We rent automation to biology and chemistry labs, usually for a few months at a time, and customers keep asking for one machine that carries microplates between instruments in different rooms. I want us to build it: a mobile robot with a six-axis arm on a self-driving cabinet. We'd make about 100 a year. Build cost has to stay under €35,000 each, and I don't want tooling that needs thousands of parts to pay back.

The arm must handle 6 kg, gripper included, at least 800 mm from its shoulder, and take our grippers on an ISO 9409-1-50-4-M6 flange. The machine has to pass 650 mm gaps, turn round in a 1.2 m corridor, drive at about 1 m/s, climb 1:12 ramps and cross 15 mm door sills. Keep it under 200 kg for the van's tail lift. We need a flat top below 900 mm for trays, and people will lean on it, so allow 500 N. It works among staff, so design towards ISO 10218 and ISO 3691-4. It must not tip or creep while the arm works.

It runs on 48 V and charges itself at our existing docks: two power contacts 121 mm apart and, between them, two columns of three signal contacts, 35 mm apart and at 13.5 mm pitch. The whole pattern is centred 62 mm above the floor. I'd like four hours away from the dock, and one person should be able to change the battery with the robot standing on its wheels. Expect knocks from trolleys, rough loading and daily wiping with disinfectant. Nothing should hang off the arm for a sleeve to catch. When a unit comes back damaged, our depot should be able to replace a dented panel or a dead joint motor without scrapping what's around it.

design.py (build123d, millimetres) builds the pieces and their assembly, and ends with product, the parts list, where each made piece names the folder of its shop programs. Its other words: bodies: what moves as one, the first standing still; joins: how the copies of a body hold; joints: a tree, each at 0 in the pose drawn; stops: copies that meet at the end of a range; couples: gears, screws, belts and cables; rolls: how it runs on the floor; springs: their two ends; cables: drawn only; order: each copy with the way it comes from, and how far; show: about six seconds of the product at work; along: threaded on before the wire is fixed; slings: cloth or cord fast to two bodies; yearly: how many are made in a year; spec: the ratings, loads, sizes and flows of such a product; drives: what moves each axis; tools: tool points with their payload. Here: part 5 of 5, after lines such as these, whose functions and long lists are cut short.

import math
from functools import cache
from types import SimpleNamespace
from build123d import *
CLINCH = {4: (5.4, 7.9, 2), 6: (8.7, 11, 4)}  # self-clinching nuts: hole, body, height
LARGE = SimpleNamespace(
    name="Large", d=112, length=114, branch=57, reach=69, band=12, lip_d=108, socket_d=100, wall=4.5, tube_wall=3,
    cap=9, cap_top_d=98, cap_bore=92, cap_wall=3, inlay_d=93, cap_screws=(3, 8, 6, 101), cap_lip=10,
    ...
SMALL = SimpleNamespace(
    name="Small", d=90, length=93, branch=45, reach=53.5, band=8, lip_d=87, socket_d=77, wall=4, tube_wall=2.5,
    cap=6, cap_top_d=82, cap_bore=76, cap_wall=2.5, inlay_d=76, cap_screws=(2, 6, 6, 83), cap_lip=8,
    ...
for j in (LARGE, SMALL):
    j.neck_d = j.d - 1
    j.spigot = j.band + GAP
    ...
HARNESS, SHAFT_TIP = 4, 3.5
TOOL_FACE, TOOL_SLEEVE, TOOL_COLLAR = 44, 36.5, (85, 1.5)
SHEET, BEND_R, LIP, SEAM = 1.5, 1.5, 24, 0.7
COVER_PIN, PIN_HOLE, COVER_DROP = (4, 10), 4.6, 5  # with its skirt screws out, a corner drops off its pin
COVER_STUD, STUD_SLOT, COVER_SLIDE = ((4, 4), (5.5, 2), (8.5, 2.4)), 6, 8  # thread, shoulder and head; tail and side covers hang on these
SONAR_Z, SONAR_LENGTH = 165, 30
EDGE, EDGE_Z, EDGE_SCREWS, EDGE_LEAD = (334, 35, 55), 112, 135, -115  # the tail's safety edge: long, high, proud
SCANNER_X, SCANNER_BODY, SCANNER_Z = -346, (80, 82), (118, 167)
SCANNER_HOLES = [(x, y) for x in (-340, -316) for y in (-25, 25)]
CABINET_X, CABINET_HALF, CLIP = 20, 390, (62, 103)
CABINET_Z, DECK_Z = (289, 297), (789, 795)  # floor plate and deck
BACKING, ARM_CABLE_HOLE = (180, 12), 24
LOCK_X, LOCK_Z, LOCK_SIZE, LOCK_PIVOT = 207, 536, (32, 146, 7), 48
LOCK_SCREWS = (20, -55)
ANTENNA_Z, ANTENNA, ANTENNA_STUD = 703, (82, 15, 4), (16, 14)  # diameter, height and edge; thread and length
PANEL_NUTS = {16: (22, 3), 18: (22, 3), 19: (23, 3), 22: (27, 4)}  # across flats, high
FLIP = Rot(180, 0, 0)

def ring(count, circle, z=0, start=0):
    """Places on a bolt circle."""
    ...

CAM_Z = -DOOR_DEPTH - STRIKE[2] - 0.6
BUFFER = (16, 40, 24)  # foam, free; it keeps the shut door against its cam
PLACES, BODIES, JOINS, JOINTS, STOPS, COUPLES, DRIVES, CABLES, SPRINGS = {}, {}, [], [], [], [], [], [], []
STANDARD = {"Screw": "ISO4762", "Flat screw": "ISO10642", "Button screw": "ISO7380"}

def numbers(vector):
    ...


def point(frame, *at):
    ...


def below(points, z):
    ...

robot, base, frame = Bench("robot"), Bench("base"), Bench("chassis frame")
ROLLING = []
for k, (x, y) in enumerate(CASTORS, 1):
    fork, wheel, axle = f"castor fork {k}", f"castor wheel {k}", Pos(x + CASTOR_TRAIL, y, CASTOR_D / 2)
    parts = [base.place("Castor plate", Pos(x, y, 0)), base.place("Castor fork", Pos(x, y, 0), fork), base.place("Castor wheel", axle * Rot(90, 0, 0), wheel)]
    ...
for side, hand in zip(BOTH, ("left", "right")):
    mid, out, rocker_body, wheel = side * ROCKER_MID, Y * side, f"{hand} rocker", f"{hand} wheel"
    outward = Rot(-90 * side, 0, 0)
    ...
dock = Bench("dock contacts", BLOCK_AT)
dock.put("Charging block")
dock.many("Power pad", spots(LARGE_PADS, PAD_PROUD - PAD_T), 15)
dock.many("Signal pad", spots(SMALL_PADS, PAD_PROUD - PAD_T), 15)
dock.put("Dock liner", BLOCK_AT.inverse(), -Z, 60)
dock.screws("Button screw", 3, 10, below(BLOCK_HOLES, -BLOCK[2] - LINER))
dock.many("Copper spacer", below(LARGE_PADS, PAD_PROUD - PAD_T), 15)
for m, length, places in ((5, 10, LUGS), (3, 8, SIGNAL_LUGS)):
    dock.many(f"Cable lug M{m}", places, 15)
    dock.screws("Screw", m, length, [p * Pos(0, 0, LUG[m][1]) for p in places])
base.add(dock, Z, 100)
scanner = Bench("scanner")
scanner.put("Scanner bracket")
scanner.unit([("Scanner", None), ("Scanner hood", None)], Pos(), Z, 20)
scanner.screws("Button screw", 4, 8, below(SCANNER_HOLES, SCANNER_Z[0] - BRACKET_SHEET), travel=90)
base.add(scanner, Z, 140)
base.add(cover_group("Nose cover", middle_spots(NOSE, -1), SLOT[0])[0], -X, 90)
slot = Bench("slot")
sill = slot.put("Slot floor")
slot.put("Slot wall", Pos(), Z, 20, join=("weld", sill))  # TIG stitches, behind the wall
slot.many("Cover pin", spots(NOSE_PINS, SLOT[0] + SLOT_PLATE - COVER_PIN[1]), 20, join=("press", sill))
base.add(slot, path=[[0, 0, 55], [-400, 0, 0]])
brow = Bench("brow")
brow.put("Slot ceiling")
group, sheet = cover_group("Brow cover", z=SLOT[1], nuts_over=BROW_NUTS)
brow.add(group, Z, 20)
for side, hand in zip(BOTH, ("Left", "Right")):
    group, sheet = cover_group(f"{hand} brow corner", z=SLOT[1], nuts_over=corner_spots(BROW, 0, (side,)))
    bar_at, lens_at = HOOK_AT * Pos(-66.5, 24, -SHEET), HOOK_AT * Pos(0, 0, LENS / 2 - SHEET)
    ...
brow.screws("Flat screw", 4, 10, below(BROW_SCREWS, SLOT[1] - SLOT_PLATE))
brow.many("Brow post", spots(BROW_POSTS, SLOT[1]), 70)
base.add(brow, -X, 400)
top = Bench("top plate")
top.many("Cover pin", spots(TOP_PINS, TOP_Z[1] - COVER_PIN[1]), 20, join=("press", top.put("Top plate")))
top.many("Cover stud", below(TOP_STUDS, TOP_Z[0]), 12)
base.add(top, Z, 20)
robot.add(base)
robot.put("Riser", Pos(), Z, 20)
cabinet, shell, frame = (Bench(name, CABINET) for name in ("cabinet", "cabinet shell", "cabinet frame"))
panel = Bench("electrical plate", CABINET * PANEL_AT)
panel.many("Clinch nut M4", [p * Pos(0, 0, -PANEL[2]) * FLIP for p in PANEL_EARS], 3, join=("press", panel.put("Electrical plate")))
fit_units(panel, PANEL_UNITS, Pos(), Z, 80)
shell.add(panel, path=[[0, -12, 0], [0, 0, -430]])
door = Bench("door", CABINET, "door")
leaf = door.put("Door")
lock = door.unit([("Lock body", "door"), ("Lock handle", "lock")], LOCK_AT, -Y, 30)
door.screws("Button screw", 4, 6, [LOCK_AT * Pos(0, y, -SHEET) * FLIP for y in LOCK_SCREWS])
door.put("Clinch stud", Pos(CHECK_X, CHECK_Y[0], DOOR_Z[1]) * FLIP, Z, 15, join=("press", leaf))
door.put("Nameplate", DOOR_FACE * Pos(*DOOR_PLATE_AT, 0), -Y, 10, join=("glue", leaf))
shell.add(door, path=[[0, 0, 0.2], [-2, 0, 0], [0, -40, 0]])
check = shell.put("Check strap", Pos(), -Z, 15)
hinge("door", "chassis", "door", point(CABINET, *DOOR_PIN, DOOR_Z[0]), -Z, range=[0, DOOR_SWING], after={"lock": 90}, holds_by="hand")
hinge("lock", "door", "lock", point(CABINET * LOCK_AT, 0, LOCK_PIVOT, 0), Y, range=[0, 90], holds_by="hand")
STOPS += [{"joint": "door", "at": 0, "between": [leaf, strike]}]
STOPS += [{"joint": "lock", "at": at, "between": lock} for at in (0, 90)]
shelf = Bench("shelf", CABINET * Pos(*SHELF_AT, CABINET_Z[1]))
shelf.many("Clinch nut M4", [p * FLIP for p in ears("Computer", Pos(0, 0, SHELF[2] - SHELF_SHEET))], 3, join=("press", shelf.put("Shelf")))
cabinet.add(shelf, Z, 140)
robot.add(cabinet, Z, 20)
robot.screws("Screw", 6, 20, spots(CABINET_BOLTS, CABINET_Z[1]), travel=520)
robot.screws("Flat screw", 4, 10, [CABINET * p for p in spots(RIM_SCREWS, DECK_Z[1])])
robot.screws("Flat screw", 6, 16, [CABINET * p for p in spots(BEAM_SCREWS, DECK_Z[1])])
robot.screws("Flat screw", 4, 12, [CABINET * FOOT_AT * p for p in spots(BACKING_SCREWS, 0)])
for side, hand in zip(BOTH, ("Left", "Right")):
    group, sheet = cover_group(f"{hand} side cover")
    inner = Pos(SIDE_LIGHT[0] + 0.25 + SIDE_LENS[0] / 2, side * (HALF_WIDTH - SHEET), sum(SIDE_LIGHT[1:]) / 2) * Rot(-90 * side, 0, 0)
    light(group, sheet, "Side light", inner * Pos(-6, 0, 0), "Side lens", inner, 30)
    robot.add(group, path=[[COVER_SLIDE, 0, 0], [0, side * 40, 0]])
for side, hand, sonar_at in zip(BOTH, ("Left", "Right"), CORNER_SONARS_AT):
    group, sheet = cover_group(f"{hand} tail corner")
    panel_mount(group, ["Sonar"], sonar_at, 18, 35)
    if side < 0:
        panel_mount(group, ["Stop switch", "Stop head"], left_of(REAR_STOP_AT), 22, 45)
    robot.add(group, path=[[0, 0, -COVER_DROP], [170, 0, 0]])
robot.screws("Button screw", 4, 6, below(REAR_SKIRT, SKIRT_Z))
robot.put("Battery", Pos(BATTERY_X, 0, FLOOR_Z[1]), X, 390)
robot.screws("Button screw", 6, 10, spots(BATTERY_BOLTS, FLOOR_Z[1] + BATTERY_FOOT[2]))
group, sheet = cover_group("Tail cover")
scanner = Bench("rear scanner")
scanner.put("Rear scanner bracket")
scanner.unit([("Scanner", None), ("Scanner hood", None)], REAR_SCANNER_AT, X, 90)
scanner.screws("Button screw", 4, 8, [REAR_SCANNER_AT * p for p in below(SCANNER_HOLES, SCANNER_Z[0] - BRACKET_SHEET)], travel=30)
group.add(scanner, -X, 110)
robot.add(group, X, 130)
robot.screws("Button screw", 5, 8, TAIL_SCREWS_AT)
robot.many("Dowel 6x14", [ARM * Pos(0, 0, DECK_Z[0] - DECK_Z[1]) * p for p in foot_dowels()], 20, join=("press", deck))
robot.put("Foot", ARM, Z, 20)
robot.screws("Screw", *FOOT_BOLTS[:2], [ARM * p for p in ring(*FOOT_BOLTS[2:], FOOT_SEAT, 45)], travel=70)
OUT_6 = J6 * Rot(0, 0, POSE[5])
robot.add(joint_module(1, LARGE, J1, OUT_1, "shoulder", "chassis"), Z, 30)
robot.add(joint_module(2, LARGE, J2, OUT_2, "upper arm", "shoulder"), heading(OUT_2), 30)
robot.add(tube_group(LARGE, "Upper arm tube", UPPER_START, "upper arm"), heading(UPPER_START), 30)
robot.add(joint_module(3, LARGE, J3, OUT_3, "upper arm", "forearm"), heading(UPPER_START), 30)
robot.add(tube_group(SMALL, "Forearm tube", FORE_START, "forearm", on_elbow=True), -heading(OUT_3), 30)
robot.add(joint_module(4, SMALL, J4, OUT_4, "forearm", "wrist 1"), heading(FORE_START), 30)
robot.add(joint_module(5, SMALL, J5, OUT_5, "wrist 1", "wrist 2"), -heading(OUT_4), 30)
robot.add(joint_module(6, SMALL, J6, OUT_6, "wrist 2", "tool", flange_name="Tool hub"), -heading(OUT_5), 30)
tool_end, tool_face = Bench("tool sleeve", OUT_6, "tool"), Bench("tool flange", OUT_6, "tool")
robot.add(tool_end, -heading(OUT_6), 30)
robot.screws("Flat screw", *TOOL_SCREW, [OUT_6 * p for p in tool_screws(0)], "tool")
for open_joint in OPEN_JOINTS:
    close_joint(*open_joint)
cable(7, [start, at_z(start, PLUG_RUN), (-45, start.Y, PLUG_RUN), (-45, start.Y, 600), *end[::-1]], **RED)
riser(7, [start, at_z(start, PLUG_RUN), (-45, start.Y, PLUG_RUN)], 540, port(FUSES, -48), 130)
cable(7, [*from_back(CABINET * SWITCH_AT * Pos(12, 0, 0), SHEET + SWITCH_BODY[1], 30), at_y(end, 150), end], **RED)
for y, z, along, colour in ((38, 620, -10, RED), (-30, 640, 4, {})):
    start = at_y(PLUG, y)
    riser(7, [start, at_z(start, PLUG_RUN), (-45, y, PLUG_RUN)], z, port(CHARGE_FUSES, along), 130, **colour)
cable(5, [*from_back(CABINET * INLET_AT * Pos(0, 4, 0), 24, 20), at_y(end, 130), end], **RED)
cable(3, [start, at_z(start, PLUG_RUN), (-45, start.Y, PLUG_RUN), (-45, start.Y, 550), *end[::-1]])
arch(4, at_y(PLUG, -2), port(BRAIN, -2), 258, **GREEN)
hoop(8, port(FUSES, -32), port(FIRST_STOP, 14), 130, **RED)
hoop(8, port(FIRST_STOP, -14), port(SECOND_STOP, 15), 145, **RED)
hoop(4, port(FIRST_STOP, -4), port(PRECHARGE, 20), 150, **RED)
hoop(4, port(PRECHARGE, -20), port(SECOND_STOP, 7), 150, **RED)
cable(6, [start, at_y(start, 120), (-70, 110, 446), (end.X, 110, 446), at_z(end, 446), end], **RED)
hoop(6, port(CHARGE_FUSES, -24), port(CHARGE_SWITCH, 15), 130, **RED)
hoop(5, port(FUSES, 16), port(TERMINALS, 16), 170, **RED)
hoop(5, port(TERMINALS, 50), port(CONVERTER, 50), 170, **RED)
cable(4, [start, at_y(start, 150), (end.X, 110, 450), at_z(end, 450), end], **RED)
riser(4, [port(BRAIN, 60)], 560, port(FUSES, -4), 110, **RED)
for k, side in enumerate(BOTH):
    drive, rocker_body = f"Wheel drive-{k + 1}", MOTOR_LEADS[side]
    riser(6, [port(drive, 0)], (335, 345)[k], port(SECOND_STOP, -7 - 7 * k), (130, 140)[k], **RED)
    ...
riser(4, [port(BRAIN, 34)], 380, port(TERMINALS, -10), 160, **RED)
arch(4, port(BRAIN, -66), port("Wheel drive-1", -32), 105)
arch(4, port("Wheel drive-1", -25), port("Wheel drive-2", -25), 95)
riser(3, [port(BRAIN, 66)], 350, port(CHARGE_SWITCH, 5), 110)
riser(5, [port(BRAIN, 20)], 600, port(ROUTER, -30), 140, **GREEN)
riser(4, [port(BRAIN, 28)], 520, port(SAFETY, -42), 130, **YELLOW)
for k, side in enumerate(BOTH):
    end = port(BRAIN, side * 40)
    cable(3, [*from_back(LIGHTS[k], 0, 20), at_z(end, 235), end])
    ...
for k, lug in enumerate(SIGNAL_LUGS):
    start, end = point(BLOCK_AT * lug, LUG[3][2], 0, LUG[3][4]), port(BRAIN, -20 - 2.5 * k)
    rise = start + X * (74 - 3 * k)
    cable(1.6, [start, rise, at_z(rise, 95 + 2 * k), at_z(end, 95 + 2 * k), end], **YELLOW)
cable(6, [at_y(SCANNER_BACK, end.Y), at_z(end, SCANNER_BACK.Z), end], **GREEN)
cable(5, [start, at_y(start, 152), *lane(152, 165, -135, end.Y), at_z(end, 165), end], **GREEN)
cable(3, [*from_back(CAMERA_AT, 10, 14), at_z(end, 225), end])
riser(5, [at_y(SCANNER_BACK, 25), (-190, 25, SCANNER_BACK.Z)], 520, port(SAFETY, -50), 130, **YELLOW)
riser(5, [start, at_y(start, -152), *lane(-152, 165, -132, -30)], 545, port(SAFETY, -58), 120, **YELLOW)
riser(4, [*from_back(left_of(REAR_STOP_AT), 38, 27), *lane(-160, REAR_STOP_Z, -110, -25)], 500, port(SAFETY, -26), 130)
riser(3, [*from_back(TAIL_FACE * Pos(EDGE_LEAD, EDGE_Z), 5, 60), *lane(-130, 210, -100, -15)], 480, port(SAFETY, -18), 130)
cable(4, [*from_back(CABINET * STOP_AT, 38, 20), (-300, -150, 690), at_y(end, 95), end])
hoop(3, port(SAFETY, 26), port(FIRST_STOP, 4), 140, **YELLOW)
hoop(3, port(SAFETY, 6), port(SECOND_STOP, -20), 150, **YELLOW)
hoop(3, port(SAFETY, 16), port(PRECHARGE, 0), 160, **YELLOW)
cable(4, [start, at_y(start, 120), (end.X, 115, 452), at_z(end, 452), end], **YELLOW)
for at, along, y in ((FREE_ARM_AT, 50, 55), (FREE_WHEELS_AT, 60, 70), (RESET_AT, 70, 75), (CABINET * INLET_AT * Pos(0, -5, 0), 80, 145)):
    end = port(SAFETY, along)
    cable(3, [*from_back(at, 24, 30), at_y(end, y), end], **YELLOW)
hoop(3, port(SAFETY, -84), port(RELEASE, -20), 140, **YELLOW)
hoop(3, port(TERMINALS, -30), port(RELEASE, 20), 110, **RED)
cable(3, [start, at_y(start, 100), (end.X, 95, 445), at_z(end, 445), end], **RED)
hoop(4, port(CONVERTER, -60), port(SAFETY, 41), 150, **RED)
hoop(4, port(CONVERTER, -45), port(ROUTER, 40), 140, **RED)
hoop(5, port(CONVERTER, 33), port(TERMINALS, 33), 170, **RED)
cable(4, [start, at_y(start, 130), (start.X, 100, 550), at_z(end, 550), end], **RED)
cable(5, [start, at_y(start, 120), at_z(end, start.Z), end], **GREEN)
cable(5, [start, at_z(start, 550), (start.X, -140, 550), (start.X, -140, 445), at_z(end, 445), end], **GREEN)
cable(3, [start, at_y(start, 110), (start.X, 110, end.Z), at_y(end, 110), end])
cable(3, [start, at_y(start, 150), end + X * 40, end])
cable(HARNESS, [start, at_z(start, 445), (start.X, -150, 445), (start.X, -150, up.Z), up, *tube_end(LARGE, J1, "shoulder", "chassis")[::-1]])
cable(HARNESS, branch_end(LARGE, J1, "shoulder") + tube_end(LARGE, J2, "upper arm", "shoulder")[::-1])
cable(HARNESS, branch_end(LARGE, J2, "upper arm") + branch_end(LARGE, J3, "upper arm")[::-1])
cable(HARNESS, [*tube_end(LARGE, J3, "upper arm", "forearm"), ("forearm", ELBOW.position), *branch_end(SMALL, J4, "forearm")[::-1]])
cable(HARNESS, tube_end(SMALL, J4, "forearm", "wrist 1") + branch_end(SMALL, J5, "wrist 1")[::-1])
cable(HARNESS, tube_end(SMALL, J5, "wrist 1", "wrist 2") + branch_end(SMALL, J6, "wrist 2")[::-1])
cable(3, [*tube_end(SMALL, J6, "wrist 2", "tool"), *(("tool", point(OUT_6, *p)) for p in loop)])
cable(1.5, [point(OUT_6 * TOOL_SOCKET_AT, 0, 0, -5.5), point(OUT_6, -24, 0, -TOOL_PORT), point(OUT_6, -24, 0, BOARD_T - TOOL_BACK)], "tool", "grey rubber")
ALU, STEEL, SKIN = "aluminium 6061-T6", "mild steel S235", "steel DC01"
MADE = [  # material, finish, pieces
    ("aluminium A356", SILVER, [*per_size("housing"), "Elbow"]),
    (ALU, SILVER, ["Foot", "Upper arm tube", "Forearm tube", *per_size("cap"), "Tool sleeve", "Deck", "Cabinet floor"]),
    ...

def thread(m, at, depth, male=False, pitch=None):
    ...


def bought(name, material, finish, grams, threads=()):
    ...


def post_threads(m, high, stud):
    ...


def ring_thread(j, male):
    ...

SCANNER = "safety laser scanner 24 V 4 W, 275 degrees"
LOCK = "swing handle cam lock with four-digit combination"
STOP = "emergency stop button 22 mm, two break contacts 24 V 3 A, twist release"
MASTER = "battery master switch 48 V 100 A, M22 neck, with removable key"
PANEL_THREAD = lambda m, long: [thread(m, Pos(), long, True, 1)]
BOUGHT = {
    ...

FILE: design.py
    "Main switch": bought(MASTER, "PA6-GF30 V0", "black plastic", 130, [thread(22, Pos(0, 0, 10), 10 + SHEET, True, 1)]),
    "Switch key": bought(MASTER, "PA6-GF30 V0", "#a80818 plastic", 6),
    "Charging socket": bought("touch-proof charging socket M22, two poles and a pilot, 60 V 20 A", "PA6-GF30 V0", "black plastic", 25, PANEL_THREAD(22, 24)),
    "Base controller": bought("navigation controller 48 V 20 W with inertial sensor, and outputs with a separate feed of 24 V 5 A", ALU, "dark grey paint", 750),
    "Arm controller": bought("arm controller 48 V 20 A with brake chopper, separate logic supply and two-channel safeguard input", SKIN, "light grey paint", 4800),
    "Computer": bought("fanless industrial computer 24 V 45 W", ALU, "dark grey paint", 2100),
    "Router": bought("industrial Wi-Fi router 24 V 6 W", SKIN, "black paint", 320),
    "Safety controller": bought("modular safety controller 24 V 9 W, two channels, with safe speed and direction monitor for two encoders", "PC-ABS V0", "yellow plastic", 620),
    "Converter": bought("DC converter 48 V to 24 V, 10 A", ALU, "aluminium", 620),
    "Terminal block": bought("terminal block 48 V 40 A, ten ways, three of them fused", "PA6 V0", "grey plastic", 160),
    "Fan": bought("fan 120 x 25, 24 V 3 W", "PBT-GF30", "black plastic", 150),
    "Fan guard": bought("finger guard for a 120 mm fan", "PA6", "black plastic", 18),
    "Scanner": bought(SCANNER, "aluminium A380", "#e3d21a paint", 560, [thread(4, at, 8) for at in below(SCANNER_HOLES, SCANNER_Z[0])]),
    "Scanner hood": bought(SCANNER, "PC", "#0b2633 plastic", 110),
    "Camera": bought("panel camera M18, 5 V 1 W", ALU, "black paint", 14, PANEL_THREAD(18, 10)),
    "Sonar": bought("ultrasonic sensor M18, 24 V 0.5 W, 0.05 to 1 m", "PBT-GF30", "black plastic", 20, PANEL_THREAD(18, SONAR_LENGTH)),
    "Safety edge": bought("safety edge {} x {} x {} on an aluminium rail, 36 of overtravel, 24 V, 8.2 kilohm".format(*EDGE), "rubber EPDM", "black rubber", 380, [thread(4, p * FLIP, 6) for p in ring(2, 2 * EDGE_SCREWS)]),
    "Antenna": bought("puck antenna 82 mm, Wi-Fi, M16 stud", "ABS", "black plastic", 95, PANEL_THREAD(*ANTENNA_STUD)),
    "Push button": bought("push button 19 mm, a make and a break contact, 24 V 2 A", "stainless steel 304", "stainless steel", 24, PANEL_THREAD(19, 24)),
    "Stop switch": bought(STOP, "PA6-GF30", "#f5f000 plastic", 35, PANEL_THREAD(22, 12)),
    "Stop head": bought(STOP, "PC", "#a80818 plastic", 10),
    **{f"Panel nut M{m}": bought(f"panel nut M{m} x 1", "brass C360", "chrome", 4, [thread(m, Pos(0, 0, high), high, pitch=1)]) for m, (_, high) in PANEL_NUTS.items()},
    "Corner light": bought("green LED light bar 96 x 29, 24 V 1 W", "PC", "white plastic", 12),
    "Side light": bought("green LED light bar 260 x 22, 24 V 3 W", "PC", "white plastic", 28),
    "Lock body": bought(LOCK, "zinc", "#cfd0d2 paint", 120, [thread(4, Pos(0, y, 0) * FLIP, LOCK_SIZE[2] - 1) for y in LOCK_SCREWS]),
    "Lock handle": bought(LOCK, "zinc", "#b9babd paint", 110, [thread(5, Pos(0, LOCK_PIVOT, CAM_Z - 2.8) * FLIP, 10)]),
    "Lock cam": bought("lock cam 40 mm, 8 mm square", STEEL, "zinc steel", 18),
    "Door buffer": bought("self-adhesive foam buffer {} x {} x {}".format(*BUFFER), "foam", "black rubber", 2),
    "Check strap": bought("polyester webbing strap 12 x 330 with two eyelets", "fabric", "black rubber", 6),
    "Slot post": bought("steel standoff M4 x 50, male-female", "free-cutting steel 11SMnPb30", "blackened steel", 20, post_threads(4, 50, 5)),
    "Brow post": bought("steel standoff M4 x 65, male-female", "free-cutting steel 11SMnPb30", "blackened steel", 26, post_threads(4, 65, 4)),
    "Cable lug M5": bought("crimp cable lug M5, 6 mm2", "copper", "tin", 3),
    "Cable lug M3": bought("crimp cable lug M3, 0.5 mm2", "copper", "tin", 0.5),
    "Copper spacer": bought("copper spacer 8 x 5.3 x 3", "copper", "copper", 0.8),
    "Antistatic strap": bought("antistatic earthing strap", "rubber NR", "black rubber", 6),
    **{f"Clinch nut M{m}": {"bought": f"CLINCH M{m}"} for m in CLINCH},
    "Lock nut": {"bought": "ISO10511 M4"},
    "Clinch stud": {"bought": "STUD M4x12"},
    "Cable grommet": bought(f"slit cable grommet {ARM_CABLE_HOLE} x {HARNESS}", "rubber EPDM", "black rubber", 9),
    "Cover stud": bought("slotted shoulder screw DIN 923 M4 x 2", "free-cutting steel 11SMnPb30", "zinc steel", 1.7, [thread(COVER_STUD[0][0], Pos(), COVER_STUD[0][1], True)]),
    "Cover pin": {"bought": "ISO2338 {}x{}".format(*COVER_PIN), "finish": "blackened steel"},
    "E-clip": {"bought": "DIN6799 9"},
    "Door washer": {"bought": "NYLON M6"},
    **{name: {"bought": name.replace("Dowel", "ISO2338")} for name in PLACES if name.startswith("Dowel")},
    **{name: {"bought": f"{STANDARD[kind]} {size}"} for name in PLACES for kind, _, size in [name.rpartition(" ")] if kind in STANDARD},
}

J1_BRAKE = "spring-applied brake 48 V 7 W, 0.7 Nm, for a 30 hexagon, painted red"
BOUGHT.update({f"J1 {part}": {**BOUGHT[f"Large {part}"], "bought": J1_BRAKE} for part in ("brake", "brake disc")})
BOUGHT["J1 brake"]["finish"] = "#a80818 paint"  # it must not go in J2 or J3

THREADED = {f"{j.name} cable tube": {"threads": [ring_thread(j, True)]} for j in (LARGE, SMALL)}

product = {
    "name": "Mobile laboratory robot with a six-axis arm",
    "yearly": 100,
    "pieces": {
        **{name: {"folder": name.lower().replace(" ", "_"), "material": material, "finish": finish, **THREADED.get(name, {})} for material, finish, names in MADE for name in names},
        **BOUGHT,
    },
    "bodies": {"chassis": [], **{body: names for body, names in BODIES.items() if body != "chassis"}},
    "joins": JOINS,
    "joints": JOINTS,
    "stops": STOPS,
    "couples": COUPLES,
    "drives": DRIVES,
    "springs": SPRINGS,
    "slings": [[check, "chassis", "door"]],
    "cables": CABLES,
    "tools": [{"on": "Tool flange-1", "at": numbers(point(OUT_6, 0, 0, -TOOL_FACE)), "payload_kg": 6}],
    "rolls": {"along": [-1, 0, 0], "wheels": ROLLING},
    "order": robot.steps,
    "show": [
        {"move": {"roll": 400}, "seconds": 1.2},
        {"move": {"J2": -75, "J3": 25, "J4": 52, "J5": -3, "J6": 250}, "seconds": 1.4},
        {"move": {"J1": 7, "J2": -95, "J3": 15, "J4": 94, "J6": 380}, "seconds": 1},
        {"move": {"J1": 187, "J2": -60, "J3": 5, "J4": 69, "J5": -40, "J6": 200}, "seconds": 1.8},
        {"move": {"J2": -72, "J3": -10, "J4": 96, "J5": -3}, "seconds": 0.8},
        {"move": {"J1": 0, "J2": 0, "J3": 0, "J4": 0, "J5": 0, "J6": 0}, "seconds": 1.6},
    ],
    "spec": {
        "grams": 165000,
        "size": [864 + EDGE[2], 546, None],
        "volts": 48,
        "mates": [["Tool flange-1", "PCD 50"]],
        "loads": [{"on": "Deck-1", "newtons": 500, "way": [0, 0, -1], "at": [CABINET_X + 120, 0, DECK_Z[1]]}],  # trays, or someone leaning on it
    },
}
